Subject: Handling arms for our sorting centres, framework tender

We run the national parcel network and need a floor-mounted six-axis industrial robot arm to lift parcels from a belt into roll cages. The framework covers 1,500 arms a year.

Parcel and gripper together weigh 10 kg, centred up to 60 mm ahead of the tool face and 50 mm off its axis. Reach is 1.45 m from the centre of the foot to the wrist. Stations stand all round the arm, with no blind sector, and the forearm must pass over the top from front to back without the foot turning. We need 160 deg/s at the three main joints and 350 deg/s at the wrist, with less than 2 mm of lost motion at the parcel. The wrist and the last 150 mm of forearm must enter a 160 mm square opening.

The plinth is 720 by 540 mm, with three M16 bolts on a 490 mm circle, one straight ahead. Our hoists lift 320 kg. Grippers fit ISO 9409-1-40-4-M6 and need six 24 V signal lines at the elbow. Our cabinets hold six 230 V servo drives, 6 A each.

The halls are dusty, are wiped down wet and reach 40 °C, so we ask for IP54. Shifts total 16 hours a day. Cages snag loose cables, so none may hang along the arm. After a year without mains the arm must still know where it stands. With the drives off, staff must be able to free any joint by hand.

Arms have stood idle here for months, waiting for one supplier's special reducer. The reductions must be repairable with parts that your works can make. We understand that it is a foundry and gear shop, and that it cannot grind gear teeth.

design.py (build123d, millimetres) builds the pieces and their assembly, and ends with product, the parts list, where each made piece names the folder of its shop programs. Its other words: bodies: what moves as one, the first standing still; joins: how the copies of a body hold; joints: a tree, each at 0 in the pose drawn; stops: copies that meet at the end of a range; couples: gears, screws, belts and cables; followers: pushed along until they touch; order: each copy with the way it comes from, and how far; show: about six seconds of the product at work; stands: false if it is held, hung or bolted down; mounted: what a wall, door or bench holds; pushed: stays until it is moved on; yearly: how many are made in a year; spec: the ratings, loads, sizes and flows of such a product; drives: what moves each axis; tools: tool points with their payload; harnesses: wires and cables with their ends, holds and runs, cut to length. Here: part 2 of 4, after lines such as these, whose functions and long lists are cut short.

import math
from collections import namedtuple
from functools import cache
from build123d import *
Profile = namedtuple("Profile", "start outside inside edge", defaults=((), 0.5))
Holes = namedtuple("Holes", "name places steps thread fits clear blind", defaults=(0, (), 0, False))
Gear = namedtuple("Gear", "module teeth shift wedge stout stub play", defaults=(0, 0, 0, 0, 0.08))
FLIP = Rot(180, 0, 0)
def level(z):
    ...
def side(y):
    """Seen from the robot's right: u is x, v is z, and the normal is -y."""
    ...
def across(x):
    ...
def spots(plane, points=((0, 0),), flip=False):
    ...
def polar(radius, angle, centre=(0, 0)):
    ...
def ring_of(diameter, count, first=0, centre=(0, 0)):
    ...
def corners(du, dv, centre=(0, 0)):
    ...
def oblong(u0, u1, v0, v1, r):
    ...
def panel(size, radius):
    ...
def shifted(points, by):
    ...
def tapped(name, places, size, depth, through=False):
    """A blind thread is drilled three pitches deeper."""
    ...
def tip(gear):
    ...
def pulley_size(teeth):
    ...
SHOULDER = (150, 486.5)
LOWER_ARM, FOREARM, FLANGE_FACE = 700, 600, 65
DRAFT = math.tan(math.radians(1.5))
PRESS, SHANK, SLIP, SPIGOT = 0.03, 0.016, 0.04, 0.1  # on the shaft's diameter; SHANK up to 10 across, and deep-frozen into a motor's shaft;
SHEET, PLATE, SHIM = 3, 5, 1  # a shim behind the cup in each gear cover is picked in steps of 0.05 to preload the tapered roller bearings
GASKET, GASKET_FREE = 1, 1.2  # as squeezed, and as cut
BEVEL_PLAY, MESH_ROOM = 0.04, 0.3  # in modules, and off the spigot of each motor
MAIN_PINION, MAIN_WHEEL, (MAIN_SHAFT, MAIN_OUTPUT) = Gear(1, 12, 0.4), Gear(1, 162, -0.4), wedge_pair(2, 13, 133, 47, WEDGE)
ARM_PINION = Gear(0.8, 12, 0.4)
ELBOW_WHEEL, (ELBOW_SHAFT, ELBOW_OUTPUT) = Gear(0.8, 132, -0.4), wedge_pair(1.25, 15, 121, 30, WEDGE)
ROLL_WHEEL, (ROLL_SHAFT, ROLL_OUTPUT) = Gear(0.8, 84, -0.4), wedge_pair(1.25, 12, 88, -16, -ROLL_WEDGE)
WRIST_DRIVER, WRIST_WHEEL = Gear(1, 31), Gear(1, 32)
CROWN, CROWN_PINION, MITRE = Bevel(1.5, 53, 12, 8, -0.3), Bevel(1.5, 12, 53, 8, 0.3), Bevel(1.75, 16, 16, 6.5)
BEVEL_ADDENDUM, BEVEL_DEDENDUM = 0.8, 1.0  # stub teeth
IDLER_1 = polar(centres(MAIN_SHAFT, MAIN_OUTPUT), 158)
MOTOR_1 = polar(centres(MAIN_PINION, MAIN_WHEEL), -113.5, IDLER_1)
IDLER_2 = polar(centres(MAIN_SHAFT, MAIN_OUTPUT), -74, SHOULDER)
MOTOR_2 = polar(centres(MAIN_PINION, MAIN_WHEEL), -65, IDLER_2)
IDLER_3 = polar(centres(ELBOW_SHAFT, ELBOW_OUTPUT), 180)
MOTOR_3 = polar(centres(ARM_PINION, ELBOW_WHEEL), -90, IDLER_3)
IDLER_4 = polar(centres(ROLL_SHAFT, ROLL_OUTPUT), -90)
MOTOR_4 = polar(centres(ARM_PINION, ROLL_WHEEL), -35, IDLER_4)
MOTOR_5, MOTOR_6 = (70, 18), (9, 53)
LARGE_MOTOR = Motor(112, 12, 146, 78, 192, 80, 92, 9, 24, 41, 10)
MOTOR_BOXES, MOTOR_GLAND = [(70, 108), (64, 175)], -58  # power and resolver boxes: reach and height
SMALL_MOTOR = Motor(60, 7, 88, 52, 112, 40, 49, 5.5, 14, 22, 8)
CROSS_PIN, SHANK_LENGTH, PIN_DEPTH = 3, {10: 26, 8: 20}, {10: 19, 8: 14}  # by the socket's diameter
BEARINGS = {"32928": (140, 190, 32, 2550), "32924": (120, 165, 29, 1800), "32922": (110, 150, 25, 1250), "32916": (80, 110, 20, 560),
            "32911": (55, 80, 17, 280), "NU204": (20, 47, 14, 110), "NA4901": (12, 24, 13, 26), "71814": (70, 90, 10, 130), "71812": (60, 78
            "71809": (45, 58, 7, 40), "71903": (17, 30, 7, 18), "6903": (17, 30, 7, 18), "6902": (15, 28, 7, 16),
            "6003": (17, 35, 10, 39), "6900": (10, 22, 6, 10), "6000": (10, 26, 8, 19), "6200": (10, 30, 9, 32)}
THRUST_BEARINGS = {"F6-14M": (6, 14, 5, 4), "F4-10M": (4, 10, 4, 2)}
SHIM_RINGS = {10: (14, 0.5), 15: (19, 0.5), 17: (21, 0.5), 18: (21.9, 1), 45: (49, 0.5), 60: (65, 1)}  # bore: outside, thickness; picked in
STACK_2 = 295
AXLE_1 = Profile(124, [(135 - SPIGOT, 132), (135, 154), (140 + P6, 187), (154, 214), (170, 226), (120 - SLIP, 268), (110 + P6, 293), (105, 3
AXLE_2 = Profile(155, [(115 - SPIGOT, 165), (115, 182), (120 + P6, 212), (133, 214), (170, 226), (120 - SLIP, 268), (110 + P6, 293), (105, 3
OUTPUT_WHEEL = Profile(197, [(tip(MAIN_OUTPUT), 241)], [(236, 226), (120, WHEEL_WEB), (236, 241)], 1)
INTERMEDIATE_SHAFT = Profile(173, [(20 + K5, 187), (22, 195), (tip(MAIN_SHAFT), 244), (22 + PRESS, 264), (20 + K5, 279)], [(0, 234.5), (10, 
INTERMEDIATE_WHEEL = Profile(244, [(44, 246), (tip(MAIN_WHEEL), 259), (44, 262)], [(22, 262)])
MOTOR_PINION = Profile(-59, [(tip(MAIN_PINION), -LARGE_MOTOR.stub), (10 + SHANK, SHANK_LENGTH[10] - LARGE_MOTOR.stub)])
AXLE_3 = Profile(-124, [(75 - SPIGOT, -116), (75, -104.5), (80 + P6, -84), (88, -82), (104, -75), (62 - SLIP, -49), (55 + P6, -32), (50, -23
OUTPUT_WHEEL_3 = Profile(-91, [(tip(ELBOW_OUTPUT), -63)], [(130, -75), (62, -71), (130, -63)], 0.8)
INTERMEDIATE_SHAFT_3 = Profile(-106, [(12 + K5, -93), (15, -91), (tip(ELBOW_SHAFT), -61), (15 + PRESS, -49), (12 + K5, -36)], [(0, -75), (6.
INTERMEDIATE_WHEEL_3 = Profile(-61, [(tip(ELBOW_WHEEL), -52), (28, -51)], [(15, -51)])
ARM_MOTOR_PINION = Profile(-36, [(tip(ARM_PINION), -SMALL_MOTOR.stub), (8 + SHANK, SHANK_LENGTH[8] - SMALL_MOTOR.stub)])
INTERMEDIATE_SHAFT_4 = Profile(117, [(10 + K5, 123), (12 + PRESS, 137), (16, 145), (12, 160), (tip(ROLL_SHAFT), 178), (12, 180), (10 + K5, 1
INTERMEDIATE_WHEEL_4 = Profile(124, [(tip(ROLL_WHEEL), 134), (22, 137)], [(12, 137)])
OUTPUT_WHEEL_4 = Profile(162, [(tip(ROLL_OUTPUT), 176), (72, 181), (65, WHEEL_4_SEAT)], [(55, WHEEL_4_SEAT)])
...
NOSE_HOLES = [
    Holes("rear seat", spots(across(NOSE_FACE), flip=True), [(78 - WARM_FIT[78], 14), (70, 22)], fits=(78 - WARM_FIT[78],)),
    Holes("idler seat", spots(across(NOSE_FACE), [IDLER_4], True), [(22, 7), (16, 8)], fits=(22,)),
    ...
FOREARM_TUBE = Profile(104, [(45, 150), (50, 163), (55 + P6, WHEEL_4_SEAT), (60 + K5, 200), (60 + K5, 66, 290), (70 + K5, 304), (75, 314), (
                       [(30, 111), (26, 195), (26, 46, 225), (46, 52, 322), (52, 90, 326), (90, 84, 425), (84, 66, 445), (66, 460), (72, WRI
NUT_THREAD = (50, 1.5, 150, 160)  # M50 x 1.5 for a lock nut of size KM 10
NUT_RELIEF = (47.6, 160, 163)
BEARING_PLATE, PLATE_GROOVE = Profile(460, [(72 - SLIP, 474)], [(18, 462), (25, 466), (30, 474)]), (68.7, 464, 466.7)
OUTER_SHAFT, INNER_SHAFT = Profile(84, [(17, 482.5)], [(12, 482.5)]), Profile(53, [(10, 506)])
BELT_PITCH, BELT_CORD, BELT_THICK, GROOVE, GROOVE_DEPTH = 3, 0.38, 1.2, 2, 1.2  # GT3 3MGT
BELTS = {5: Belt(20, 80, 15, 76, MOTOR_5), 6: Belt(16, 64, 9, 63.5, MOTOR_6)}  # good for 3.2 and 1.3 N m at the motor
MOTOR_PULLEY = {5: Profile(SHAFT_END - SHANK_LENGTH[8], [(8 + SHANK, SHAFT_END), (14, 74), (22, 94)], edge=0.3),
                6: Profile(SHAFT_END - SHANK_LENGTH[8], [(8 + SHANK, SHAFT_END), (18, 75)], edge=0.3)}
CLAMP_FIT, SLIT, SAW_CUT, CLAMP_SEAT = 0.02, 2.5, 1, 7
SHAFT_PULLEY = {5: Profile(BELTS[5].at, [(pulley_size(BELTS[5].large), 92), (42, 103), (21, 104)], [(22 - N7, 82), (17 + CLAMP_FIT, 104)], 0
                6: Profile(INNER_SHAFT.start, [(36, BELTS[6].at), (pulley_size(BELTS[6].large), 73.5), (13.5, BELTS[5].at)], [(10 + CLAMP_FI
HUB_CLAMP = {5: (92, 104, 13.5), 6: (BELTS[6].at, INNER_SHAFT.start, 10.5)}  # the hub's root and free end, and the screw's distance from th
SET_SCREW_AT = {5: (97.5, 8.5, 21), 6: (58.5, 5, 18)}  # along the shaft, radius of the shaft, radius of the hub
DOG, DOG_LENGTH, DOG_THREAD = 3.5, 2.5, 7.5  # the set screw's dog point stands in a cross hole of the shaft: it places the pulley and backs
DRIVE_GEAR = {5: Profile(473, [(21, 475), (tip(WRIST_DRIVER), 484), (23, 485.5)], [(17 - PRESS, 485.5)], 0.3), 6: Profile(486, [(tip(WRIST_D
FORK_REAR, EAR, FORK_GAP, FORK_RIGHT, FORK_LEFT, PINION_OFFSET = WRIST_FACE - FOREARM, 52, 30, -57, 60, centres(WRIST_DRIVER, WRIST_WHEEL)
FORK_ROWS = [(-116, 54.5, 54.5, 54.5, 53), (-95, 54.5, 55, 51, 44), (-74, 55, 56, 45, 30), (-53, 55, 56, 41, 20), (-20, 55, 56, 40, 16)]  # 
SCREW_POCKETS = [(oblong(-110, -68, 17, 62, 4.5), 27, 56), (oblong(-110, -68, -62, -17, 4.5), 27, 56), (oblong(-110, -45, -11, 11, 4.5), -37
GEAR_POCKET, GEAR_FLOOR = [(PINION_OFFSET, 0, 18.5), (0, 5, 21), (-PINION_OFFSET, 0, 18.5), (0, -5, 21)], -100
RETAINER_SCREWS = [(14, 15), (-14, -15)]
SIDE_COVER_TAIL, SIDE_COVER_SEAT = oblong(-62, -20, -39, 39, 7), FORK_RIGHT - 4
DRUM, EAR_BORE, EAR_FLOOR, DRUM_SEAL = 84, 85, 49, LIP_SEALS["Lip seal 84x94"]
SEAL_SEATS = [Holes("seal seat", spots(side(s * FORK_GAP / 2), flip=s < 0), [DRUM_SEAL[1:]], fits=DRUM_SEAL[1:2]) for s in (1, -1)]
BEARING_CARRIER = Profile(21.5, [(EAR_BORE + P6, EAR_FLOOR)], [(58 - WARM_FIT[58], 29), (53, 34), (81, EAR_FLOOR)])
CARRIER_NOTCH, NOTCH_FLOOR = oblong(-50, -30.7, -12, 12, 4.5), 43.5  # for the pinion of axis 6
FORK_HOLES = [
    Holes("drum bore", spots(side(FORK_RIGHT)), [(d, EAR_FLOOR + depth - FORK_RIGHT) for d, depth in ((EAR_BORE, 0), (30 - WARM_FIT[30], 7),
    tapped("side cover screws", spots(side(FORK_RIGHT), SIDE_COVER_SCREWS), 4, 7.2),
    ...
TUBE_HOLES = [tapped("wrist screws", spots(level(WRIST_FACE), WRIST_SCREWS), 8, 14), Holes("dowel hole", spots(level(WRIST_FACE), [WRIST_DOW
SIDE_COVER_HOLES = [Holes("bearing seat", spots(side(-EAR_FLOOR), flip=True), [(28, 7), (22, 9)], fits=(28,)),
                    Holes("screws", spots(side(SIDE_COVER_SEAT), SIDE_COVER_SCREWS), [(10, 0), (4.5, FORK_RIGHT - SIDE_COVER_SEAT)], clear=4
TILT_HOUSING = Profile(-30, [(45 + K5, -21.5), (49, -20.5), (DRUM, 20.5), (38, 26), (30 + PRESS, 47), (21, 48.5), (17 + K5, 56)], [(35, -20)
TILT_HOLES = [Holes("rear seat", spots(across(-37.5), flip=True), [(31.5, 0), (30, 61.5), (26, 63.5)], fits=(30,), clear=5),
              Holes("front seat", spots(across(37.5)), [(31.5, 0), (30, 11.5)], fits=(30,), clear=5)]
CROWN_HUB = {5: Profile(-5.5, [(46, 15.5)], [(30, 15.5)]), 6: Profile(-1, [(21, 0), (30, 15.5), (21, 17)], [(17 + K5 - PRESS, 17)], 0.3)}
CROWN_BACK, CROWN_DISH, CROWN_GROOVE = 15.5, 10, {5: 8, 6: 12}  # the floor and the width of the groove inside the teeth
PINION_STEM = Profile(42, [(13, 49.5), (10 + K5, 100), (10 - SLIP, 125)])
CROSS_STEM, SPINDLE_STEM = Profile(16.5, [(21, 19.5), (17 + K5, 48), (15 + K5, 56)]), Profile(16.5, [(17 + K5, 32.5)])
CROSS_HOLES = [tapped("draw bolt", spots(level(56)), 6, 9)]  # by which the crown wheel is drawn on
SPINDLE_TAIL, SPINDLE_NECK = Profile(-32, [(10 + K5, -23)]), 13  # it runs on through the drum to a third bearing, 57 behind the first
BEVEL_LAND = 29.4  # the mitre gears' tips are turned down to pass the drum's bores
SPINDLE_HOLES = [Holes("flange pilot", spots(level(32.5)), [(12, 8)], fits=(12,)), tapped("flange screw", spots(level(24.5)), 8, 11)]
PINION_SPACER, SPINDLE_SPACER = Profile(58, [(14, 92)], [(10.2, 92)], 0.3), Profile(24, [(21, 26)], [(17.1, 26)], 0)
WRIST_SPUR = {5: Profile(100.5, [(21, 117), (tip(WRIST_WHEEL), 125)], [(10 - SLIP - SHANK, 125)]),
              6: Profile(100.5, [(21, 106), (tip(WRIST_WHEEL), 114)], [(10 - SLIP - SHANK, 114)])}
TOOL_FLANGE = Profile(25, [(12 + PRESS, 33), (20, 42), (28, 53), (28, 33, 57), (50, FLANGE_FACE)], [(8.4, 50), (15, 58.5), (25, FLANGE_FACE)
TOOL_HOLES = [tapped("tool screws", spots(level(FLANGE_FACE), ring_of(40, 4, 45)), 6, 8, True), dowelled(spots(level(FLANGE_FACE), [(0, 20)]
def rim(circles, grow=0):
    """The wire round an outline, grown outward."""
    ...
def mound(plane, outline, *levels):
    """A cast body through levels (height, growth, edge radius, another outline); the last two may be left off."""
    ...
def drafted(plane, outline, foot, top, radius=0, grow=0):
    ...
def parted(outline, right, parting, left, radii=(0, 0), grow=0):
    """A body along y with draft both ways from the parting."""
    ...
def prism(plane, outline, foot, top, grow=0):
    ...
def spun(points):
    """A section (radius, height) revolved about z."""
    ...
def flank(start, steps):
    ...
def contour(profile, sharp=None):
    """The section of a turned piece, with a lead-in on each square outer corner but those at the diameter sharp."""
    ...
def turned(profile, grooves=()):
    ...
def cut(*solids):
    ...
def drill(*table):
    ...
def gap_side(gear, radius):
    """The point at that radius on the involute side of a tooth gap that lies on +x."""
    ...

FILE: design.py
def tooth_gap(gear, addendum=1.0, dedendum=1.25):
    pitch = gear.module * gear.teeth / 2
    root, top = pitch + gear.module * (gear.shift - dedendum), pitch + gear.module * (gear.shift + addendum - gear.stub + 0.05)
    base = max(pitch * math.cos(math.radians(20)), root)
    shares = [(0, 0.12, 0.35), (0.35, 0.65, 1)] if gear.teeth < 40 else [(0, 0.5, 1)]
    runs = [[gap_side(gear, base + (top - base) * t) for t in share] for share in shares]
    if base > root:
        runs.insert(0, [gap_side(gear, root), gap_side(gear, base)])
    low, high = runs[0][0], runs[-1][-1]
    floor = [(root, 0)] * bool(gear.wedge and gear.teeth < 40)  # a wedge pinion's wide gap follows the root circle
    runs += [[(x, -y) for x, y in run] for run in runs] + [[low, *floor, (low[0], -low[1])], [high, (top, 0), (high[0], -high[1])]]
    return Wire([Edge.make_line(*run) if len(run) == 2 else Edge.make_three_point_arc(*run) for run in runs])


def toothed(profile, gear):
    """A turned blank with spur or wedge teeth on its largest step, one tooth on +x."""
    add(spun(contour(profile, tip(gear))))
    start, end = (z for r, z in flank(profile.start, profile.outside) if 2 * r == tip(gear))
    if gear.wedge:
        thin = gear._replace(stout=gear.stout - 2 * (end - start) * math.tan(math.radians(abs(gear.wedge))))
        low, high = (gear, thin) if gear.wedge > 0 else (thin, gear)
        gap = Solid.make_loft([Pos(0, 0, start) * tooth_gap(low), Pos(0, 0, end) * tooth_gap(high)], ruled=True)
    else:
        gap = Solid.extrude(Face(Pos(0, 0, start) * tooth_gap(gear)), (0, 0, end - start))
    with PolarLocations(0, gear.teeth, 180 / gear.teeth):
        cut(gap)


def cone_of(bevel):
    """Pitch angle, cone distance and the equivalent spur gear on the back cone."""
    angle = math.atan2(bevel.teeth, bevel.mate)
    return angle, bevel.module * math.hypot(bevel.teeth, bevel.mate) / 2, Gear(bevel.module, bevel.teeth / math.cos(angle), bevel.shift, play=BEVEL_PLAY)


def bevel_rim(bevel):
    """Toe root, toe tip, heel tip and heel root of the blank, as (radius, height from the apex)."""
    angle, distance, _ = cone_of(bevel)
    toe, high, low = 1 - bevel.width / distance, bevel.module * (bevel.shift + BEVEL_ADDENDUM), bevel.module * (bevel.shift - BEVEL_DEDENDUM - 0.3)
    return [(s * (distance * math.sin(angle) + h * math.cos(angle)), s * (distance * math.cos(angle) - h * math.sin(angle))) for s, h in ((toe, low), (toe, high), (1, high), (1, low))]


def bevel_teeth(bevel):
    angle, distance, spur = cone_of(bevel)
    heel = Rot(0, math.degrees(angle), 0) * Pos(-spur.module * spur.teeth / 2, 0, distance) * tooth_gap(spur, BEVEL_ADDENDUM + 0.1, BEVEL_DEDENDUM)
    ends = [heel.scale(s, about=(0, 0, 0)) for s in (1 - (bevel.width + 2) / distance, 1 + 3 / distance)]
    with PolarLocations(0, bevel.teeth, 180 / bevel.teeth):
        cut(Solid.make_loft(ends, ruled=True))


def key_section(width):
    """DIN 6885 A: the key's height, and how deep it lies in the shaft."""
    return (7, 4) if width == 8 else (width, 0.6 * width)


def key_place(key):
    """The key lies on +x."""
    return Plane((key.shaft / 2 - key_section(key.width)[1], 0, key.at), x_dir=(0, 0, 1), z_dir=(1, 0, 0)).location


def keyseat(key):
    cut(key_place(key) * make_key(key.width, key.length))


def keyway_top(key):
    height, depth = key_section(key.width)
    return key.shaft / 2 + height - depth + 0.2


def keyway(key):
    with Locations((0, 0, key.at)):
        Box(keyway_top(key), key.width, 120, align=(Align.MIN, Align.CENTER, Align.CENTER), mode=Mode.SUBTRACT)


def flat(outline, thickness, holes=(), windows=(), grow=0):
    """A piece of sheet with round holes (diameter, points) and windows."""
    with BuildPart() as sheet:
        with BuildSketch():
            add(Face(rim(outline, grow)))
            for window in windows:
                add(Face(rim(window)), mode=Mode.SUBTRACT)
            for diameter, points in holes:
                with Locations(*points):
                    Circle(diameter / 2, mode=Mode.SUBTRACT)
        extrude(amount=thickness, dir=(0, 0, 1))
    return sheet.part


def rim_gasket(outline, grow, width, screws):
    with BuildPart() as gasket:
        with BuildSketch():
            add(Face(rim(outline, grow), [rim(outline, grow - width)]))
            with Locations(*screws):
                Circle(8.5)
                Circle(3.3, mode=Mode.SUBTRACT)
            add(Face(rim(outline, grow)), mode=Mode.INTERSECT)
        extrude(amount=GASKET_FREE, dir=(0, 0, 1))
    return gasket.part


def round_piece(profile, holes=(), gear=None, seat=None, way=None):
    """A turned piece with its teeth, holes, and a key's seat or way."""
    with BuildPart() as piece:
        if gear:
            toothed(profile, gear)
        else:
            turned(profile)
        drill(*holes)
        if seat:
            keyseat(seat)
        if way:
            keyway(way)
    return piece.part


def machined(body, rooms, holes):
    with BuildPart() as piece:
        add(body)
        if rooms:
            cut(*rooms.solids())
        drill(*holes)
    return piece.part


# ---------------------------------------------------------------- Castings: the outer body, the cored rooms, then the holes
def horn(seat, outline, height):
    """What stands inside the damper of this outline."""
    return drafted(seat.offset, outline, -2, height, grow=1 - DAMPER_WALL)


def bolt_pockets():
    (front, _), (x, y), _ = FLOOR_BOLTS
    return [oblong(front - 22, front + 60, -36, 36, 14), oblong(x - 39, x + 39, y - 32, y + 70, 14), oblong(x - 39, x + 39, -y - 70, 32 - y, 14)]


@cache
def base_body():
    with BuildPart() as body:
        add(mound(level, BASE_FRONT, (0, 0), (BASE_TOP, -BASE_TOP * BASE_LEAN, 10)))
        add(mound(level, BASE_WINGS, (0, 0), (WING_TOP, -WING_TOP * BASE_LEAN, 7)))
        with BuildSketch(Plane.XZ):
            Polygon(*WING_SLOPE, align=None)
        extrude(amount=BASE_HALF + 1, both=True, mode=Mode.SUBTRACT)
        cut(mound(level, [(0, 0, 202)], (90, 0), (BASE_TOP + 1, 11)) - prism(level, BASE_WINGS, 0, WING_TOP, 1))  # the gutter inside the rim
        add(spun(BASE_CONE))
        add(drafted(level, BASE_BOX, 0, BOX_TOP).split(SLOPE, Keep.BOTTOM))
        cut(*(mound(level, pocket, (FLOOR_SEAT + 2, 0, 2), (BOX_TOP + 1, 4)) for pocket in bolt_pockets()))
        add(drafted(level, [(268, -8, 10), (268, 8, 10), (235, 25, 10), (235, -25, 10)], 0, FLOOR_SEAT + 2))  # front lug
        add(drafted(level, STOP_SLOT, 85, STOP_BOSS_TOP, 2, 8))
        add(drafted(level, [(*SYNC_MARK_AT, 12)], 85, BOX_TOP - 4, 2))  # zero mark of axis 1
        add(drafted(level, [(*SYNC_PLUG_AT, 14)], 85, BASE_TOP + 2))
    return body.part


@cache
def base_rooms():
    """Pockets between ribs, the cable way and the connector box"""
    with BuildPart() as rooms:
        add(spun(BASE_VAULT))
        cut(prism(level, oblong(-300, -162, -300, 300, 5), -5, 120), prism(across, oblong(-56, 56, 11, 120, 10), -200, 0))
        cut(*(prism(level, pocket, -5, 120, 13) for pocket in bolt_pockets()[1:]))
        with Locations(*(Rot(0, 0, angle) for angle in BASE_RIBS)):
            Box(250, BASE_RIB, 250, align=(Align.MIN, Align.CENTER, Align.CENTER), mode=Mode.SUBTRACT)
        cut(prism(level, [(STOP_PIN_AT[0], 0, 30), (250, 0, 56)], -5, 120), prism(level, [(*SYNC_PLUG_AT, 18)], -5, 120), prism(level, [(0, 0, 102)], -5, 26))
        add(drafted(level, [(0, 0, 77)], -1, 97, 6))
        add(prism(across, oblong(-45, 45, 22, 82, 12), -190, -40))
        add(drafted(level, oblong(-356, -174, -166, 166, 14), 11, 129).split(SLOPE.offset(-18), Keep.BOTTOM))
        add(prism(side, [(-186, 21, 10), (-186, 104, 10), (-260, 104, 10), (-335, 21, 10)], -222, 222))
        add(prism(LID.offset, panel(LID_WINDOW, 12), -25, 1))
        add(prism(SLOPE.offset, panel(PANEL_WINDOW, 10), -25, 1))
        cut(*(prism(SHELF.offset, [(*at, 11)], -40, 0) for at in SHELF_SCREWS))
    return rooms.part


def make_base():
    with BuildPart() as base:
        add(machined(base_body(), base_rooms(), BASE_HOLES))
        cut(prism(level, STOP_SLOT, STOP_FLOOR, STOP_BOSS_TOP))
    return base.part


@cache
def frame_body():
    mid = FRAME_PARTING
    with BuildPart() as body:
        add(mound(level, TURNTABLE, (FRAME_FOOT, 0), (252, -2, 10), (268, -22), (277, -58)))
        cut(mound(side, GEAR_CASE, (-97, 2), (-160, 4)))  # room for the gear cover
        add(parted(MOTOR_STEP, -97, mid, 86, (6, 6)))
        add(parted(oblong(MOTOR_1[0] - 59, MOTOR_1[0] + 59, 280, 320, 5), MOTOR_1[1] - 58, mid, MOTOR_1[1] + 58).split(level(FRAME_DECK), Keep.BOTTOM))
        add(mound(side, GEAR_CASE, (FRAME_RIGHT, -1), (mid, 1), (-32, 0.7, 8), (-10, -74)))
        add(drafted(side, CHAMBER, mid, FRAME_LEFT))
        add(drafted(side, oblong(-94, 140, 280, 312, 6), mid, 85))
        add(drafted(side, CHAMBER_REAR, mid, FRAME_RIGHT + 2, 6))
        add(mound(side, [(*SHOULDER, 89)], (-22, 16), (-4, 4), (16, -1)))  # blend round the drum
        add(parted([(*MOTOR_2, 78)], -74, mid, 2, (20, 8)))
        add(drafted(side, shifted(panel((116, 116), 12), MOTOR_2), mid, FRAME_DECK - STACK_2))
        add(drafted(side, [(*IDLER_2, 34)], mid, -2, 4))
        cut(mound(side, [(*IDLER_2, 24)], (-3.5, -1), (3, 0)))
        add(drafted(side, oblong(FILLER_1[0] - 14, FILLER_1[0] + 24, 290, FILLER_1_FACE + 2, 3), 46, 80))
        add(parted(LIFTING_EYE, -44, mid, -20, (3, 3)))
        for at in GLAND_PLATES:
            add(drafted(side, [(*p, 8) for p in ring_of(69, 4, 45 + GLAND_TURN, at)], -60, GLAND_FACE))
        add(drafted(side, [(*OIL_PLUG_1, 17)], 140, 170))
    return body.part


@cache
def frame_rooms():
    """The two oil rooms and the cable chamber"""
    seat = 264 - STACK_2
    with BuildPart() as first:
        add(mound(level, TURNTABLE[2:], (FRAME_FOOT - 1, -21), (246, -22), (264, -62)))
        add(prism(level, [(*IDLER_1, 84.5)], 240, 262))
        add(prism(level, VENT_1, 250, 295))
        add([prism(level, slot, 250, 290) for slot in AIR_ROOM_1])
        add(prism(level, [(*MOTOR_1, 43)], 240, 283))
    with BuildPart() as second:
        add(mound(side, GEAR_CASE, (FRAME_RIGHT - 1, -24), (-42, -25), (seat, -38)))
        add(prism(side, [(*MOTOR_2, 43)], -58, -16))
    with BuildPart() as chamber:
        add(prism(side, CHAMBER, -86, FRAME_LEFT + 1, -12))
        cut(prism(side, GEAR_CASE, -90, -14, -6), prism(side, [(*SHOULDER, 86)], -20, CHAMBER_FLOOR - STACK_2))
        add(prism(level, [(0, 0, 60)], CHAMBER_FLOOR, 330))
        add(prism(side, oblong(80, 127, 275, 330, 12), -8, 74))
        cut(*(prism(side, [(*at, 9)], 62, FRAME_LEFT + 2) for at in CABLE_COVER_SCREWS))
        cut(*(prism(side, [(*at, 9)], -20, CLAMP_PLATE_SEAT) for at in CLAMP_PLATE_SCREWS))
        cut(*(prism(side, [(*at, 11)], -90, -66) for at in COVER_2_SCREWS[5:7]))
    return Compound([first.part, second.part, chamber.part])


def make_frame():
    return machined(frame_body(), frame_rooms(), FRAME_HOLES)


@cache
def gear_cover_1_body():
    with BuildPart() as body:
        add(drafted(level, TURNTABLE, FRAME_FOOT, 173, 2, -1))
        add(drafted(level, [(0, 0, 108)], 180, 135))
        add(drafted(level, [(*IDLER_1, 32)], 180, 163, 4))
        add(mound(level, STOP_LUG, (180, 0.6), (STOP_LUG_FOOT, 0, 1)))
        add(drafted(level, [(*SYNC_MARK_AT, 9)], FRAME_FOOT, 164, 2))
    return body.part


def make_gear_cover_1():
    return machined(gear_cover_1_body(), None, GEAR_COVER_1_HOLES)


@cache
def gear_cover_2_body():
    with BuildPart() as body:
        add(mound(side, GEAR_CASE, (FRAME_RIGHT, -1), (-114, -1.5, 4), (DAMPER_2_SEAT, -28)))
        add(drafted(side, [(*SHOULDER, 91)], -110, -128))
        add(drafted(side, [(*IDLER_2, 45), (165, 450, 70)], -110, -127, 3) - prism(side, DAMPER_2, -100, -130, 1))
        add(drafted(side, STOP_PAD, -108, -124, 2))
        add(horn(side(DAMPER_2_SEAT), DAMPER_2, HORN_2))
        add(mound(side, [(*IDLER_2, 4)], (-126, 0.5), (-128, 0)))
        add(prism(side, [(*SHOULDER, COLLAR_2)], FRAME_RIGHT, -83))
        cut(mound(side, [(*COVER_2_DOWELS[0], 15), (*COVER_2_SCREWS[1], 15)], (-111, 0), (-124, 1)))  # one recess for the upper dowel and its screw
    return body.part


def make_gear_cover_2():
    return machined(gear_cover_2_body(), None, GEAR_COVER_2_HOLES)


@cache
def cable_cover_body():
    with BuildPart() as body:
        add(mound(side, CHAMBER, (FRAME_LEFT + GASKET, -3), (98, -3.2), (CABLE_COVER_FACE, -9, 4)))
        add([mound(side, [(*at, 12)], (CABLE_COVER_FACE - 1, 1), (CABLE_COVER_FACE + 5, -1, 2)) for at in CABLE_COVER_BOSSES])
    return body.part


def cable_cover_rooms():
    with BuildPart() as dish:
        add(mound(side, CHAMBER, (FRAME_LEFT, -12), (100, -13.5)))
        cut(*(mound(side, [(*at, 11)], (FRAME_LEFT - 1, 0), (101, 1)) for at in CABLE_COVER_SCREWS + CABLE_COVER_BOSSES))
    return dish.part


def make_cable_cover():
    return machined(cable_cover_body(), cable_cover_rooms(), CABLE_COVER_HOLES)


def arm_beam(wall):
    """The lower arm's beam, crowned along its parting; with a wall, the room inside."""
    sections = []
    for z, half, outer, inner in ARM_ROWS:
        front = [(half - 15, outer + 14, 14), (half - 25, ARM_PARTING, 25), (half - 15, inner - 14, 14)]
        sections.append(Pos(0, 0, z) * rim(front + [(-x, y, r) for x, y, r in front[::-1]], -wall))
    return Solid.make_loft(sections)


def arm_face(z, column):
    low, high = next((a, b) for a, b in zip(ARM_ROWS, ARM_ROWS[1:]) if a[0] <= z <= b[0])
    return round(low[column] + (high[column] - low[column]) * (z - low[0]) / (high[0] - low[0]))


@cache
def lower_arm_body():
    with BuildPart() as body:
        add(arm_beam(0))
        radius, joint, cap = SHOULDER_HUB
        add(parted([(0, 0, radius)], cap + 5, ARM_PARTING, joint, (8, 0)))
        add(drafted(side, [(0, 0, CAP / 2 + 7)], cap + 10, cap))
        radius, joint, cap = ELBOW_HUB
        add(parted([(0, LOWER_ARM, radius)], cap, ARM_PARTING, joint))
        add([drafted(side, [(x, z, 8)], arm_face(z, 2) + 4, arm_face(z, 2) - 7, 2) for x, z in ARM_BOSSES])
        add([drafted(side, [(x, z, 11)], arm_face(z, 3) - 4, arm_face(z, 3) + 3, 1) for x, z in ARM_PADS])
        add(drafted(side, [(*CORE_PLUG_AT, 37)], -150, -141))
        add(drafted(DAMPER_3_SEAT.offset, oblong(-44, 20, -28, 28, 8), -8, 0, 1))
        add(horn(DAMPER_3_SEAT, DAMPER_3, HORN_3))
        seat = CALIBRATION_SEAT.origin
        add(parted(oblong(44, 66, seat.Z - 38, seat.Z + 38, 4), seat.Y - 23, ARM_PARTING, seat.Y + 23).split(CALIBRATION_SEAT, Keep.BOTTOM))
    return body.part


@cache
def lower_arm_rooms():
    with BuildPart() as rooms:
        add(arm_beam(ARM_WALL))
        cut(prism(side, [(0, 0, 60)], -260, -100), prism(side, [(0, LOWER_ARM, 50)], -260, -100), prism(side, [(0, LOWER_ARM, 68)], -260, -200))
        add(prism(side, [(0, 0, 68)], -226, SHOULDER_WALL - 3))
        add(prism(side, [(0, LOWER_ARM, 56)], -199, ELBOW_WALL - 3))
        (x, z), (y, radius, span) = CORE_PLUG_AT, TIE_BRIDGE
        cut(prism(side, [(x, z, 36)], -159, -100), prism(level, [(x, y, radius)], z - span / 2, z + span / 2))
        cut(*(prism(side, [(x, z + dz, radius + 2)], -260, y + radius + 0.5) for dz in (-span / 2, span / 2)))
        cut(ARM_EARTH * prism(level, [(0, 0, 9)], -40, 2))
    return rooms.part


def make_lower_arm():
    with BuildPart() as arm:
        add(machined(lower_arm_body(), lower_arm_rooms(), LOWER_ARM_HOLES))
        for at, diameter, shoulder in V_RING_SEATS:
            cut(spots(side(shoulder), [at], True)[0] * sleeve(diameter, diameter + 20, 8))
    return arm.part


@cache
def elbow_shell(wall):
    """Arm housing and cover as one body; with a wall, the room inside."""
    roof = wall and wall - 1
    with BuildPart() as body:
        add(mound(side, ELBOW_SIDE, (ELBOW_RIGHT + wall, ELBOW_RIGHT * DRAFT - wall, 16 - wall), (0, -wall),
                  (ELBOW_CREASE - roof, -ELBOW_CREASE * DRAFT - wall), (ELBOW_LEFT - roof, -wall, 12 - wall, ELBOW_FACE)))
        add(mound(side, BULGE, (40, -roof), (BULGE_FACE - roof, -3 - roof, 9 - roof)))
    return body.part.solid()


@cache
def arm_housing_body():
    with BuildPart() as body:
        add(elbow_shell(0))
        split(bisect_by=SPLIT, keep=Keep.BOTTOM)
        add(prism(across, NECK, 125, NOSE_FACE))
        add(drafted(side, GEAR_CASE_3, -50, GEAR_FACE_3, grow=1))
        add(parted(oblong(76, 98, -139, -130, 2), -42, 0, 46))  # pads under the housing
        add(drafted(side, oblong(-96, -80, -140, -131, 2), -12, -50))
        add(drafted(side, [(*EQUIPMENT_BOSS, 11), (-112, 56, 18)], -50, EQUIPMENT_FACE, 2))
    return body.part


@cache
def arm_housing_rooms():
    """The motor room and the oil rooms of axes 3 and 4"""
    with BuildPart() as motors:
        add(elbow_shell(ELBOW_SKIN))
        split(bisect_by=SPLIT.offset(1), keep=Keep.BOTTOM)
        split(bisect_by=across(BULKHEAD + 2), keep=Keep.BOTTOM)
        cut(prism(side, GEAR_CASE_3, -75, -58, -1))
        cut(prism(side, [(0, 0, 86), (*IDLER_3, 64)], -75, -42))
        cut(prism(side, [(0, 0, 50)], -50, -29), prism(side, [(*IDLER_3, 10)], -50, -25))  # bosses of the axle's cup and the thrust bearing
        cut(prism(side, [(0, 0, 44)], -50, -22), prism(side, shifted(panel((80, 80), 8), MOTOR_3), -75, MOTOR_3_SEAT))
        cut(prism(side, [(*IDLER_3, 18), (*TIE_BRACKET_AT, 10)], -50, MOTOR_3_SEAT))
        cut(prism(across, shifted(panel((60, 60), 5), MOTOR_4), BULKHEAD, 110), *(prism(across, [(*at, 7)], BULKHEAD, 110) for at in POSTS))
        cut(*(prism(SPLIT.offset, [(*at, 8)], -22, 2) for at in SPLIT_SCREWS), prism(side, [(*EQUIPMENT_BOSS, 9)], -75, -48))
    with BuildPart() as roll:
        add(prism(across, [(0, 0, 58), (*IDLER_4, 22)], 130, NOSE_FACE + 1))
        add(prism(across, [(0, 0, 54), (*IDLER_4, 40), (*MOTOR_4, 22)], 120, 138))
        add(prism(across, [(0, -30, 35), (*IDLER_4, 35)], 130, 142))
        cut(prism(across, [(*IDLER_4, 16)], 119, IDLER_4_BOSS))
    return Compound([motors.part, roll.part, prism(side, [(0, 0, 79), (*IDLER_3, 57)], GEAR_FACE_3 - 1, -49)])


def make_arm_housing():
    with BuildPart() as housing:
        add(machined(arm_housing_body(), arm_housing_rooms(), ARM_HOUSING_HOLES + BULKHEAD_HOLES))
        cut(BULKHEAD_HOLES[0].places[0] * spun([(0, 0), (O_RING_CHAMFER / 2, 0), (0, -O_RING_CHAMFER / 2)]))
    return housing.part


@cache
def housing_cover_body():
    with BuildPart() as body:
        add(elbow_shell(0))
        split(bisect_by=SPLIT.offset(GASKET), keep=Keep.TOP)
        add([mound(side, [(*at, 11)], (ELBOW_LEFT - 1, 1), (ELBOW_LEFT + 5, -1, 2)) for at in HOUSING_BOSSES])
        add(mound(USER_PAD.offset, [(*USER_PAD_AT, 24), (*AIR_PLUG_AT, 14)], (-23, 9.5), (0, 0)))
    return body.part


@cache
def housing_cover_rooms():
    with BuildPart() as rooms:
        add(elbow_shell(ELBOW_SKIN))
        split(bisect_by=SPLIT, keep=Keep.TOP)
        cut(*(prism(SPLIT.offset, [(*at, 12.2)], -1, 140) for at in SPLIT_SCREWS))
    return rooms.part


def make_housing_cover():
    return machined(housing_cover_body(), housing_cover_rooms(), HOUSING_COVER_HOLES)


@cache
def gear_cover_3_body():
    with BuildPart() as body:
        add(mound(side, GEAR_CASE_3, (GEAR_FACE_3, 0), (-98, -0.5, 3), (-106, -18)))
        add(mound(side, [(0, 0, 67)], (-95, 7), (-114, 0)))
        add(drafted(side, [(*IDLER_3, 19), (-40, 0, 40)], -95, -112, 2))
        add(drafted(side, STOP_LUG_3, GEAR_FACE_3, STOP_LUG_3_END, 3))
        add(drafted(side, oblong(62, 86, -6, 6, 2), -90, -112, 1))  # zero mark of axis 3
    return body.part


def make_gear_cover_3():
    radius, width, floor = RIM_GROOVE_3
    return machined(gear_cover_3_body(), spots(side(floor), flip=True)[0] * sleeve(2 * radius - width, 2 * radius + width, GEAR_FACE_3 - floor), GEAR_COVER_3_HOLES)


@cache
def nose_body():
    with BuildPart() as body:
        add(drafted(across, NECK, NOSE_FACE, 197, 2))
        add(mound(across, [(0, 0, 66), (0, -66, 36)], (196, 0), (228, 0, 0, [(0, 0, 57), (0, -29, 28.5)])))
        add(mound(across, [(0, 0, 53)], (197, 7), (NOSE_END, 0)))
    return body.part


def nose_rooms():
    return mound(across, [(0, 0, 46)], (202, 5), (285, 0))


def make_nose():
    return machined(nose_body(), nose_rooms(), NOSE_HOLES)


@cache
def wrist_fork_body():
    sections = []
    for x, right, left, high, corner in FORK_ROWS:
        a, b, c, d = oblong(-right, left, -high, high, corner)
        crown = high - corner + (left - corner) * DRAFT
        sections.append(across(x).location * rim([a, b, (0, crown, corner), c, d, (0, -crown, corner)]))
    with BuildPart() as body:
        add(Solid.make_loft(sections))
        add(prism(across, [(0, 0, 55.5)], FORK_REAR, -115))
        add(mound(side, [(0, 0, EAR)], (FORK_RIGHT, 0), (0, 1), (FORK_LEFT - 6, 0), (FORK_LEFT, -7)))
        add(mound(side, SIDE_COVER_TAIL, (FORK_RIGHT, 0), (-10, 0.9)))
        add(mound(side, [(0, 0, 22)], (FORK_LEFT - 1, 5), (FORK_LEFT + 5, 0)))
        add([mound(side, rib, (50, 2), (FORK_LEFT + 2, -1)) for rib in ([(-10, 0, 4), (-100, 0, 2.5)], [(10, 0, 4), (36, 0, 2.5)])])  # ribs on the closed ear
    return body.part

def make_wrist_fork():
    with BuildPart() as fork:
        add(wrist_fork_body())
        cut(prism(level, oblong(-EAR, 80, -FORK_GAP / 2, FORK_GAP / 2, 0.1), -60, 60))
        cut(*(prism(level, *pocket) for pocket in SCREW_POCKETS))
        cut(prism(across, GEAR_POCKET, FORK_REAR, GEAR_FLOOR))
        drill(*FORK_HOLES)
        drill(*SEAL_SEATS)
    return fork.part


@cache
def side_cover_body():
    with BuildPart() as body:
        add(mound(side, [(0, 0, EAR)], (FORK_RIGHT, 0), (SIDE_COVER_SEAT - 0.5, -0.2), (-63.5, -6)))
        add(drafted(side, SIDE_COVER_TAIL, FORK_RIGHT, SIDE_COVER_SEAT - 1))
        add(drafted(side, [(0, 0, 23)], SIDE_COVER_SEAT, -65))
        add(side(0).location * spun(contour(Profile(EAR_FLOOR, [(EAR_BORE - SLIP, -SIDE_COVER_SEAT)]))))  # spigot
    return body.part


def make_side_cover():
    return machined(side_cover_body(), None, SIDE_COVER_HOLES)


def tube_pad():
    """On the left, behind the wrist's flange."""
    return mound(across, oblong(-28, 28, 436, 456, 4), (36, 0), (60, -2)) & spun(corners(8, 30, (50.5, 445)))


def make_forearm_tube():
    with BuildPart() as tube:
        turned(FOREARM_TUBE, [NUT_RELIEF])
        add(tube_pad())
        keyseat(TUBE_KEY)
        drill(*TUBE_HOLES)
    return tube.part


# ---------------------------------------------------------------- Axles, shafts and gears
def make_axle_1():
    return round_piece(AXLE_1, AXLE_1_HOLES)


def make_axle_2():
    return round_piece(AXLE_2, AXLE_2_HOLES)


def make_axle_3():
    return round_piece(AXLE_3, AXLE_3_HOLES)


def make_output_wheel():
    return round_piece(OUTPUT_WHEEL, OUTPUT_WHEEL_HOLES, MAIN_OUTPUT)


def make_output_wheel_3():
    return round_piece(OUTPUT_WHEEL_3, OUTPUT_WHEEL_3_HOLES, ELBOW_OUTPUT)


def make_output_wheel_4():
    return round_piece(OUTPUT_WHEEL_4, gear=ROLL_OUTPUT, way=TUBE_KEY)


def make_intermediate_shaft():
    return round_piece(INTERMEDIATE_SHAFT, gear=MAIN_SHAFT, seat=MAIN_KEY)


def make_intermediate_shaft_3():
    return round_piece(INTERMEDIATE_SHAFT_3, gear=ELBOW_SHAFT, seat=ELBOW_KEY)


def make_intermediate_shaft_4():
    return round_piece(INTERMEDIATE_SHAFT_4, gear=ROLL_SHAFT, seat=ROLL_KEY)


def make_intermediate_wheel():
    return round_piece(INTERMEDIATE_WHEEL, gear=MAIN_WHEEL, way=MAIN_KEY)


def make_intermediate_wheel_3():
    return round_piece(INTERMEDIATE_WHEEL_3, gear=ELBOW_WHEEL, way=ELBOW_KEY)


def make_intermediate_wheel_4():
    return round_piece(INTERMEDIATE_WHEEL_4, gear=ROLL_WHEEL, way=ROLL_KEY)


def pin_hole(motor, diameter):
    return Holes("cross pin", spots(across(diameter / 2), [(0, PIN_DEPTH[motor.socket] - motor.stub)]), [(CROSS_PIN, diameter + 1)], clear=1)


def pulley_pin_hole():
    hole = pin_hole(SMALL_MOTOR, SMALL_MOTOR.socket)
    return hole._replace(places=[Pos(0, 0, MOTOR_PLATE_AT) * FLIP * hole.places[0]])


def make_motor_pinion():
    return round_piece(MOTOR_PINION, [pin_hole(LARGE_MOTOR, LARGE_MOTOR.socket)], MAIN_PINION)


def make_arm_motor_pinion():
    return round_piece(ARM_MOTOR_PINION, [pin_hole(SMALL_MOTOR, SMALL_MOTOR.socket)], ARM_PINION)


def make_outer_shaft():
    return round_piece(OUTER_SHAFT, [dog_hole(5)])


def make_inner_shaft():
    return round_piece(INNER_SHAFT, [dog_hole(6)])


def make_drive_gear_5():
    return round_piece(DRIVE_GEAR[5], gear=WRIST_DRIVER)


def make_drive_gear_6():
    return round_piece(DRIVE_GEAR[6], gear=WRIST_DRIVER)


def make_wrist_wheel_5():
    return round_piece(WRIST_SPUR[5], gear=WRIST_WHEEL, way=WRIST_KEY)


def make_wrist_wheel_6():
    return round_piece(WRIST_SPUR[6], gear=WRIST_WHEEL, way=WRIST_KEY)


def set_screw_hole(axis):
    height, shaft, hub = SET_SCREW_AT[axis]
    return tapped("set screw", spots(across(hub), [(0, height)]), 5, hub - shaft + 1, True)


def dog_hole(axis):
    height, shaft, _ = SET_SCREW_AT[axis]
    return Holes("dog hole", spots(across(shaft), [(0, height)]), [(DOG, DOG_LENGTH + 0.8)], blind=True)


def clamp_holes(axis):
    at = [(HUB_CLAMP[axis][2], SET_SCREW_AT[axis][0])]
    return [Holes("clamp screw", spots(across(CLAMP_SEAT), at), [(9, 0), (5.5, CLAMP_SEAT)], clear=13), tapped("clamp thread", spots(across(0), at), 5, 19, True)]


def clamp_slits(axis):
    """The slit lies on +y; the saw frees the jaw on -x."""
    (root, end, _), hub = HUB_CLAMP[axis], SET_SCREW_AT[axis][2] + 1
    return [Solid.make_box(SLIT, hub, abs(end - root), Plane((-SLIT / 2, 0, min(root, end)))),
            Solid.make_box(hub, 2 * hub, SAW_CUT, Plane((-hub, -hub, root - SAW_CUT * (end < root))))]


def belt_track(belt):
    """Between the flanges of the motor's pulley: diameter, from and to."""
    return pulley_size(belt.small), belt.at - 0.6, belt.at + belt.width + 1.6


def motor_pulley(axis):
    """Round-bottomed grooves, as a ball mill cuts them"""
    belt = BELTS[axis]
    groove = mound(level, [(pulley_size(belt.small) / 2 - GROOVE_DEPTH + GROOVE / 2, 0, GROOVE / 2)], (belt.at - 0.5, 0, 0.95), (belt.at + belt.width + 1.5, 0, 0.95))
    with BuildPart() as piece:
        turned(MOTOR_PULLEY[axis], [belt_track(belt)])
        with PolarLocations(0, belt.small):
            cut(groove)
        drill(pulley_pin_hole())
    return piece.part


def shaft_pulley(axis):
    """Round-bottomed grooves, as an end mill cuts them"""
    belt = BELTS[axis]
    with BuildPart() as piece:
        turned(SHAFT_PULLEY[axis])
        with BuildSketch(level(belt.at)):
            with PolarLocations(pulley_size(belt.large) / 2 - GROOVE_DEPTH + GROOVE, belt.large):
                SlotOverall(2 * GROOVE, GROOVE)
        extrude(amount=belt.width + 1, mode=Mode.SUBTRACT)
        drill(set_screw_hole(axis), *clamp_holes(axis))
        cut(*clamp_slits(axis))
    return piece.part


def make_motor_pulley_5():
    return motor_pulley(5)


def make_motor_pulley_6():
    return motor_pulley(6)


def make_shaft_pulley_5():
    return shaft_pulley(5)


def make_shaft_pulley_6():
    return shaft_pulley(6)


def bevel_blank(bevel, stem):
    """The profile of a bevel gear that is cut on its shaft."""
    _, (toe, front), (crest, high), (heel, back) = bevel_rim(bevel)
    land = min(crest, BEVEL_LAND / 2)
    cylinder = [(2 * land, high + (back - high) * (crest - land) / (crest - heel))] * (land < crest)
    return Profile(front, [(2 * toe, 2 * land, high * land / crest), *cylinder, (2 * land, 2 * heel, back), (2 * heel, stem.start), *stem.outside], edge=0.4)


def spindle_blank():
    gear = bevel_blank(MITRE, SPINDLE_STEM)
    return gear._replace(start=SPINDLE_TAIL.start, outside=[*SPINDLE_TAIL.outside, (SPINDLE_NECK, gear.start), *gear.outside])


def crown_blank(axis):
    _, (toe, front), (crest, high), _ = bevel_rim(CROWN)
    hub = CROWN_HUB[axis].outside
    return CROWN_HUB[axis]._replace(outside=[*((d, min(end, front)) for d, end in hub if end <= CROWN_BACK), (2 * toe, 2 * crest, high), (2 * crest, CROWN_BACK),
                                             *((d, end) for d, end in hub if end > CROWN_BACK)])


def bevel_gear(bevel, blank, holes=(), seat=None):
    with BuildPart() as gear:
        turned(blank)
        bevel_teeth(bevel)
        drill(*holes)
        if seat:
            keyseat(seat)
    return gear.part


def crown_groove_radius(axis):
    return bevel_rim(CROWN)[1][0] - CROWN_GROOVE[axis] / 2


def crown_wheel(axis):
    with BuildPart() as wheel:
        turned(crown_blank(axis))
        cut(spun(corners(CROWN_GROOVE[axis], 8, (crown_groove_radius(axis), CROWN_DISH - 4))))
        bevel_teeth(CROWN)
        keyway(CROWN_KEY[axis])
    return wheel.part


def make_crown_wheel():
    return crown_wheel(5)


def make_crown_wheel_6():
    return crown_wheel(6)


def make_bevel_pinion():
    return bevel_gear(CROWN_PINION, bevel_blank(CROWN_PINION, PINION_STEM), seat=WRIST_KEY)


def make_cross_shaft():
    return bevel_gear(MITRE, bevel_blank(MITRE, CROSS_STEM), CROSS_HOLES, CROWN_KEY[6])


def make_spindle():
    return bevel_gear(MITRE, spindle_blank(), SPINDLE_HOLES)


def make_tilt_housing():
    return round_piece(TILT_HOUSING, TILT_HOLES, seat=CROWN_KEY[5])


def make_tool_flange():
    return round_piece(TOOL_FLANGE, TOOL_HOLES)


def make_bearing_carrier():
    with BuildPart() as carrier:
        turned(BEARING_CARRIER)
        cut(prism(level, CARRIER_NOTCH, BEARING_CARRIER.start, NOTCH_FLOOR))
    return carrier.part


def make_bearing_plate():
    with BuildPart() as plate:
        turned(BEARING_PLATE, [PLATE_GROOVE])
    return plate.part


def make_pinion_spacer():
    return round_piece(PINION_SPACER)


def make_spindle_spacer():
    """It carries the flange screw's force past the balls."""
    return round_piece(SPINDLE_SPACER)


def make_stop_pin():
    return round_piece(STOP_PIN, STOP_PIN_HOLES)


def make_clamp_post():
    return round_piece(CLAMP_POST)


def make_motor_post():
    return round_piece(MOTOR_POST)


def spring_seats(spring):
    """The floor of the shaft's bore, and the face of the thrust bearing."""
    (_, floor), (_, end) = spring.shaft.inside
    return floor, end + END_FLOAT


def spring_length(spring):
    floor, face = spring_seats(spring)
    return face - floor


def sleeve(bore, outside, length, edge=0):
    return round_piece(Profile(0, [(outside, length)], [(bore, length)], edge))


def make_backlash_spring():
    return sleeve(MAIN_SPRING.outer - 2 * MAIN_SPRING.wire, MAIN_SPRING.outer, spring_length(MAIN_SPRING))


def make_backlash_spring_3():
    return sleeve(ELBOW_SPRING.outer - 2 * ELBOW_SPRING.wire, ELBOW_SPRING.outer, spring_length(ELBOW_SPRING))


# ---------------------------------------------------------------- Sheet, gaskets and dampers
def make_base_cover():
    return machined(flat(panel(LID_SIZE, 8), SHEET, [(6.6, LID_SCREWS), (8, LID_BUTTONS), (4.2, shifted(BRAKE_BOARD_SCREWS, BRAKE_BOARD_AT))]), None, BASE_COVER_HOLES)


def make_button_guard():
    with BuildPart() as guard:
        Box(*GUARD_SIZE, align=(Align.CENTER, Align.CENTER, Align.MIN))
        drill(*GUARD_HOLES)
    return guard.part


def make_base_gasket():
    return flat(panel(LID_SIZE, 8), GASKET_FREE, [(6.6, LID_SCREWS)], [panel(LID_WINDOW, 12)])


def make_connector_gasket():
    return flat(panel(PANEL_SIZE, 6), GASKET_FREE, [(6.6, PANEL_SCREWS)], [panel(PANEL_WINDOW, 10)])


def make_connector_plate():
    holes = [(6.6, PANEL_SCREWS), (ROUND_CUTOUT, [SIGNAL_SOCKET_AT, USER_SOCKET_AT]), (CLINCH[4][0], shifted(POWER_SCREWS, POWER_SOCKET_AT))]
    return machined(flat(panel(PANEL_SIZE, 6), SHEET, holes, [shifted(panel(POWER_CUTOUT, 2), POWER_SOCKET_AT)]), None, CONNECTOR_PLATE_HOLES)


def make_bearing_retainer():
    return flat(GEAR_POCKET, SHEET, [(23, [(PINION_OFFSET, 0), (-PINION_OFFSET, 0)]), (18, [(0, 0)]), (4.5, RETAINER_SCREWS)], grow=-1)


def make_bottom_plate():
    return flat([(0, 0, 95.5)], SHEET, [(6.6, BOTTOM_SCREWS)])


def make_board_plate():
    nuts = [(CLINCH[6][0], [BASE_CLAMP_AT, EARTH_AT]), (CLINCH[4][0], shifted(BATTERY_SCREWS, BATTERY_AT))]
    return flat(panel(SHELF_SIZE, 10), SHEET, [(6.6, SHELF_SCREWS), (4.2, shifted(BOARD_SCREWS, BOARD_AT)), *nuts])


def make_gland_plate():
    return machined(flat(panel((GLAND_PLATE, GLAND_PLATE), 5), PLATE, [(5.5, GLAND_SCREWS)]), None, GLAND_PLATE_HOLES)


def make_clamp_plate():
    return flat(CLAMP_PLATE, SHEET, [(6.6, CLAMP_PLATE_SCREWS), (CLINCH[6][0], CLAMP_NUTS)])


def make_preload_shim():
    return flat([(0, 0, 94.8)], SHIM, [(174, [(0, 0)])])


def make_preload_shim_2():
    return flat([(0, 0, 82.3)], SHIM, [(151, [(0, 0)])])


def make_preload_shim_3():
    return flat([(0, 0, 54.8)], SHIM, [(101, [(0, 0)])])


def make_shoulder_washer():
    return flat([(0, 0, 58)], SHEET, [(11, AXLE_2_BOLTS), (74, [(0, 0)])])


def motor_slots(at):
    """Slots along the belt, by which a motor is slid to tension it."""
    du, dv = polar(1.5, math.degrees(math.atan2(at[1], at[0])))
    return [[(u - du, v - dv, r), (u + du, v + dv, r)] for (u, v), r in [(at, 20.5), *((p, 2.75) for p in motor_screws(at))]]


def motor_screws(at):
    return corners(SMALL_MOTOR.pitch, SMALL_MOTOR.pitch, at)


def make_motor_plate():
    return flat(MOTOR_PLATE, PLATE, [(6.6, POSTS)], motor_slots(MOTOR_5) + motor_slots(MOTOR_6))


def make_cable_cover_gasket():
    return rim_gasket(CHAMBER, -3, 9, CABLE_COVER_SCREWS)


def make_housing_gasket():
    return rim_gasket(SPLIT_RIM, 0, 7, SPLIT_SCREWS)


def damper(body, height, head, axis, foot=0):
    """Its sleeve stands at the height foot."""
    _, bore, seat = DAMPER_SLEEVES[axis]
    return machined(body, None, [Holes("screw", spots(level(height)), [(head, height - foot - seat), (bore - 0.25, height - foot)])])


def damper_2_outline():
    return shifted(DAMPER_2, (-DAMPER_2_AT[0], -DAMPER_2_AT[1]))


def make_damper_2():
    return machined(damper(mound(level, damper_2_outline(), (0, 0), (40, -1, 1)), 40, 14, 2, HORN_2), horn(Plane.XY, damper_2_outline(), HORN_2), [])


def make_damper_3():
    return machined(damper(drafted(level, DAMPER_3, 0, 16.5, 1), 16.5, 11.5, 3, HORN_3), horn(Plane.XY, DAMPER_3, HORN_3), [])


def make_calibration_cover():
    """It keeps the seat of the calibration tool clean."""
    return damper(mound(level, panel((72, 42), 9), (0, 0), (8, -1), (16, 0, 0, panel((20, 16), 5))), 16, 11.5, 3)


def make_damper_5():
    """Its horns meet the flange's neck just beyond the range."""
    return machined(damper(mound(level, panel((28, 80), 5), (0, 0), (16, -1, 1)), 16, 8, 5), prism(across, [(0, EAR, 44)], -20, 20), [])


def make_measurement_board():
    return flat(panel(BOARD_SIZE, 2), BOARD_THICK, [(3.2, BOARD_SCREWS)])


def make_brake_board():
    return flat(panel(BRAKE_BOARD_SIZE, 2), BOARD_THICK, [(3.2, BRAKE_BOARD_SCREWS)])


# ---------------------------------------------------------------- Bought parts
def motor_rooms(motor):
    """Where rotor, brake and resolver lie in a motor: (diameter, from, to)."""
    return [(0.55 * motor.flange, 14, motor.body * 0.68), (0.7 * motor.flange, motor.body * 0.72, motor.body - 3), (0.65 * motor.cap, motor.length - 20, motor.length - 6)]


def make_stator(motor):
    """The flange face is z = 0; the shaft points to -z."""
    screws = corners(motor.pitch, motor.pitch)
    width = motor.flange - 10 * (motor is LARGE_MOTOR)
    with BuildPart() as stator:
        add(prism(level, panel((width, width), 3), motor.plate, motor.body))
        cut(*(prism(level, [(*at, motor.hole * 0.85), (at[0] * 1.4, at[1] * 1.4, motor.hole * 2)], motor.plate, motor.body) for at in screws))
        add(prism(level, panel((motor.flange, motor.flange), motor.hole), 0, motor.plate))
        add(prism(level, [(0, 0, (motor.pilot - MESH_ROOM) / 2)], -5, 0))
        add(mound(level, [(0, 0, motor.cap / 2)], (motor.body, 0), (motor.length, 0, 1.5)))
        if motor is LARGE_MOTOR:
            add(mound(level, [(0, 0, 49)], (motor.body, 0), (motor.body + 11, 0, 1.5)))
            for diameter, first, seat, head in ((108, 30, motor.body, 4), (88, 45, motor.body + 11, 3.5)):  # screws of the end shield and the cap
                add([prism(level, [(*at, head)], seat, seat + 4.5) - Pos(*at) * hexagon(head, seat + 2, seat + 5) for at in ring_of(diameter, 4, first)])
            for seam in (motor.plate + 6, motor.body - 12):
                cut(prism(level, panel((width, width), 3), seam, seam + 0.8, 1) - prism(level, panel((width, width), 3), seam, seam + 0.8, -0.6))
            for reach, height in MOTOR_BOXES:
                add(prism(across, oblong(-19, 19, height - 15, height + 15, 3), 30, reach - 13))
                add(mound(side, oblong(reach - 14, reach + 14, height - 14, height + 14, 4), (-42, 0, 2), (22, 0, 2)))
                add(prism(side, oblong(reach - 16, reach + 4, height - 16, height + 16, 2), -8, 2))  # latch
                add(mound(side, [(reach, height, 9)], (-42, 0), (MOTOR_GLAND, 0, 3)))
        else:
            add(motor_sockets(motor) * prism(level, panel((36, 14), 2), -9, 0))
            cut(*(motor_sockets(motor) * prism(level, shifted(panel(size, 0.2), (u, 0)), -6.5, 0) for u, size in ((-9, (10.4, 7.4)), (9, (13.4, 7.4)))))
        cut(prism(level, [(0, 0, motor.shaft / 2 + 0.03)], -5, motor.length - 5), *(prism(level, [(0, 0, d / 2)], a, b) for d, a, b in motor_rooms(motor)))
        drill(Holes("screws", spots(level(motor.plate), screws), [(motor.hole, motor.plate)]))
    return stator.part


def motor_sockets(motor):
    """The face with the power and resolver sockets of an arm motor."""
    return Pos(0, 0, motor.length + 4) if motor is SMALL_MOTOR else Plane((motor.flange / 2 + 8, -12, 70), x_dir=(0, 1, 0), z_dir=(1, 0, 0)).location


def make_rotor(motor):
    diameter, start, end = motor_rooms(motor)[0]
    socket = [(motor.socket, SHANK_LENGTH[motor.socket] + 1 - motor.stub), (0, motor.length - 6)]
    return round_piece(Profile(-motor.stub, [(motor.shaft, start + 0.05), (diameter - 1, end - 0.05), (motor.shaft, motor.length - 6)], socket), [pin_hole(motor, motor.shaft)])


def motor_ring(motor, room):
    diameter, start, end = motor_rooms(motor)[room]
    return round_piece(Profile(start, [(diameter, end)], [(motor.shaft + 1, end)]))


def make_brake(motor):
    return motor_ring(motor, 1)


def make_resolver(motor):
    return motor_ring(motor, 2)


def make_inner_ring(size):
    bore, outside, width, _ = BEARINGS[size]
    return sleeve(bore, bore + 0.32 * (outside - bore), width, 0.3)


def make_outer_ring(size):
    bore, outside, width, _ = BEARINGS[size]
    return sleeve(bore + 0.32 * (outside - bore) + 0.06, outside, width, 0.3)


def ball_track(size, grow=0):
    bore, outside, height, _ = THRUST_BEARINGS[size]
    return Solid.make_torus((bore + outside) / 4, 0.3 * height + grow, level(height / 2))


def make_shaft_washer(size):
    """Its groove centres it on the balls."""
    bore, outside, height, _ = THRUST_BEARINGS[size]
    with BuildPart() as washer:
        add(sleeve(bore, outside - 0.2, 0.35 * height))
        cut(ball_track(size, 0.03))
    return washer.part


def make_housing_washer(size):
    """With the balls."""
    bore, outside, height, _ = THRUST_BEARINGS[size]
    with BuildPart() as washer:
        turned(Profile(0.65 * height, [(outside, height)], [(bore + 0.2, height)], 0.2))
        add(ball_track(size))
    return washer.part


def make_lip_seal(bore, outside, width):
    with BuildPart() as seal:
        add(spun([(outside / 2, 0), (outside / 2, width), (outside / 2 - 1, width), (outside / 2 - 1, 1.5), (bore / 2 + 1.6, 1.5), (bore / 2 + 1.2, width - 1), (bore / 2, width - 1), (bore / 2, width - 2), (bore / 2 + 0.6, 0)]))
    return seal.part


def make_v_ring(shaft, outside, width):
    bore = 0.978 * shaft  # stretched onto its seat
    with BuildPart() as ring:
        add(spun([(bore / 2, 0), (outside / 2 - 2, 0), (outside / 2 - 2, width * 0.55), (shaft / 2 + 4, width * 0.55), (outside / 2, width - 1), (outside / 2, width), (outside / 2 - 2, width), (bore / 2, width * 0.7)]))
    return ring.part


def make_cap(diameter, height):
    """A steel end cap whose rubber coat is 0.3 over the bore; its face is z = 0."""
    return round_piece(Profile(-height, [(diameter + 0.3, 0)], [(diameter - 5, -2), (0, 0)], min(1, height / 10)))


def make_o_ring(bore, cord):
    with BuildPart() as ring:
        Torus((bore + cord) / 2, cord / 2)
    return ring.part


def hexagon(flats, start, end):
    return Solid.extrude(Face(Wire.make_polygon([(*p, start) for p in ring_of(flats / math.cos(math.pi / 6), 6)])), (0, 0, end - start))


def make_screw(size, length):
    """ISO 4762"""
    head, key = {3: (5.5, 2.5), 4: (7, 3), 5: (8.5, 4), 6: (10, 5), 8: (13, 6), 10: (16, 8)}[size]
    with BuildPart() as screw:
        turned(Profile(-length, [(size - 1.2, size, 0.6 - length), (size, 0), (head, 0.9 * size), (head, head - 0.18 * size, size)], edge=0))
        cut(hexagon(key, 0.45 * size, size))
    return screw.part


def make_button_screw(size, length):
    """ISO 7380"""
    head, key = {4: (7.6, 2.5), 6: (10.5, 4)}[size]
    with BuildPart() as screw:
        turned(Profile(-length, [(size - 1.2, size, 0.6 - length), (size, 0), (head, 0.08 * size), (head, 0.9 * head, 0.22 * size), (0.9 * head, 0.48 * head, 0.55 * size)], edge=0))
        cut(hexagon(key, 0.22 * size, size))
    return screw.part


def make_set_screw():
    """ISO 4028 M5x10"""
    with BuildPart() as screw:
        turned(Profile(-DOG_THREAD - DOG_LENGTH, [(DOG - SLIP, -DOG_THREAD), (4.1, 5, 0.5 - DOG_THREAD), (5, 0)], edge=0))
        cut(hexagon(2.5, -3, 0))
    return screw.part


def make_headless_plug(size, length):
    with BuildPart() as plug:
        turned(Profile(-length, [(size - 0.9, size, 0.5 - length), (size, 0)], edge=0))
        cut(hexagon(size / 2, -length / 2, 0))
    return plug.part


def make_nut():
    """ISO 7040 M5"""
    with BuildPart() as nut:
        add(hexagon(8, 0, 4.7))
        turned(Profile(4.7, [(7.5, 6.4, 6.2)], edge=0))
        Hole(2.5)
    return nut.part


def make_clinch_nut(size):
    hole, body, height = CLINCH[size]
    return round_piece(Profile(-0.9, [(hole, 0), (body, height)], [(size, height)], 0))


def make_lock_nut():
    with BuildPart() as nut:
        turned(Profile(0, [(70, 8), (70, 61, 11)], [(NUT_THREAD[0], 11)]))
        with PolarLocations(35, 4):
            Box(5, 6, 30, mode=Mode.SUBTRACT)
    return nut.part


def make_plug(size):
    """DIN 908"""
    with BuildPart() as plug:
        turned(Profile(-10, [(size, 0), (size + 5, 4)]))
        cut(hexagon(size / 2, -3, 4))
    return plug.part


def make_vent_plug():
    with BuildPart() as plug:
        turned(Profile(-10, [(12, 5), (9, 7), (13, 12)], [(4, 3), (0, 12)]))
        add(hexagon(17, 0, 5) - prism(level, [(0, 0, 2)], 0, 3))
    return plug.part


def make_gland(cable):
    with BuildPart() as gland:
        turned(Profile(-8, [(12, 5.5), (16, 15), (16, 12, 19)], edge=0))
        add(hexagon(15, 0, 3.5))
        Hole(cable / 2)
    return gland.part


def make_dowel(diameter, length):
    return round_piece(Profile(0, [(diameter, length)], edge=diameter / 10))


def make_spring_pin(diameter, length):
    """ISO 8752"""
    with BuildPart() as pin:
        add(sleeve(0.6 * diameter, diameter, length, diameter / 10))
        Box(diameter, diameter / 10, 2 * length, align=(Align.MIN, Align.CENTER, Align.CENTER), mode=Mode.SUBTRACT)
    return pin.part


def make_shim_ring(bore):
    return sleeve(bore + 0.1, *SHIM_RINGS[bore])


def make_key(width, length):
    with BuildPart() as key:
        with BuildSketch():
            SlotOverall(length, width)
        extrude(amount=key_section(width)[0])
    return key.part


def belt_path(belt):
    return [(0, 0, pulley_size(belt.large) / 2), (*belt.motor, pulley_size(belt.small) / 2)]


def make_belt(belt):
    return flat(belt_path(belt), belt.width, windows=[belt_path(belt)], grow=BELT_THICK)
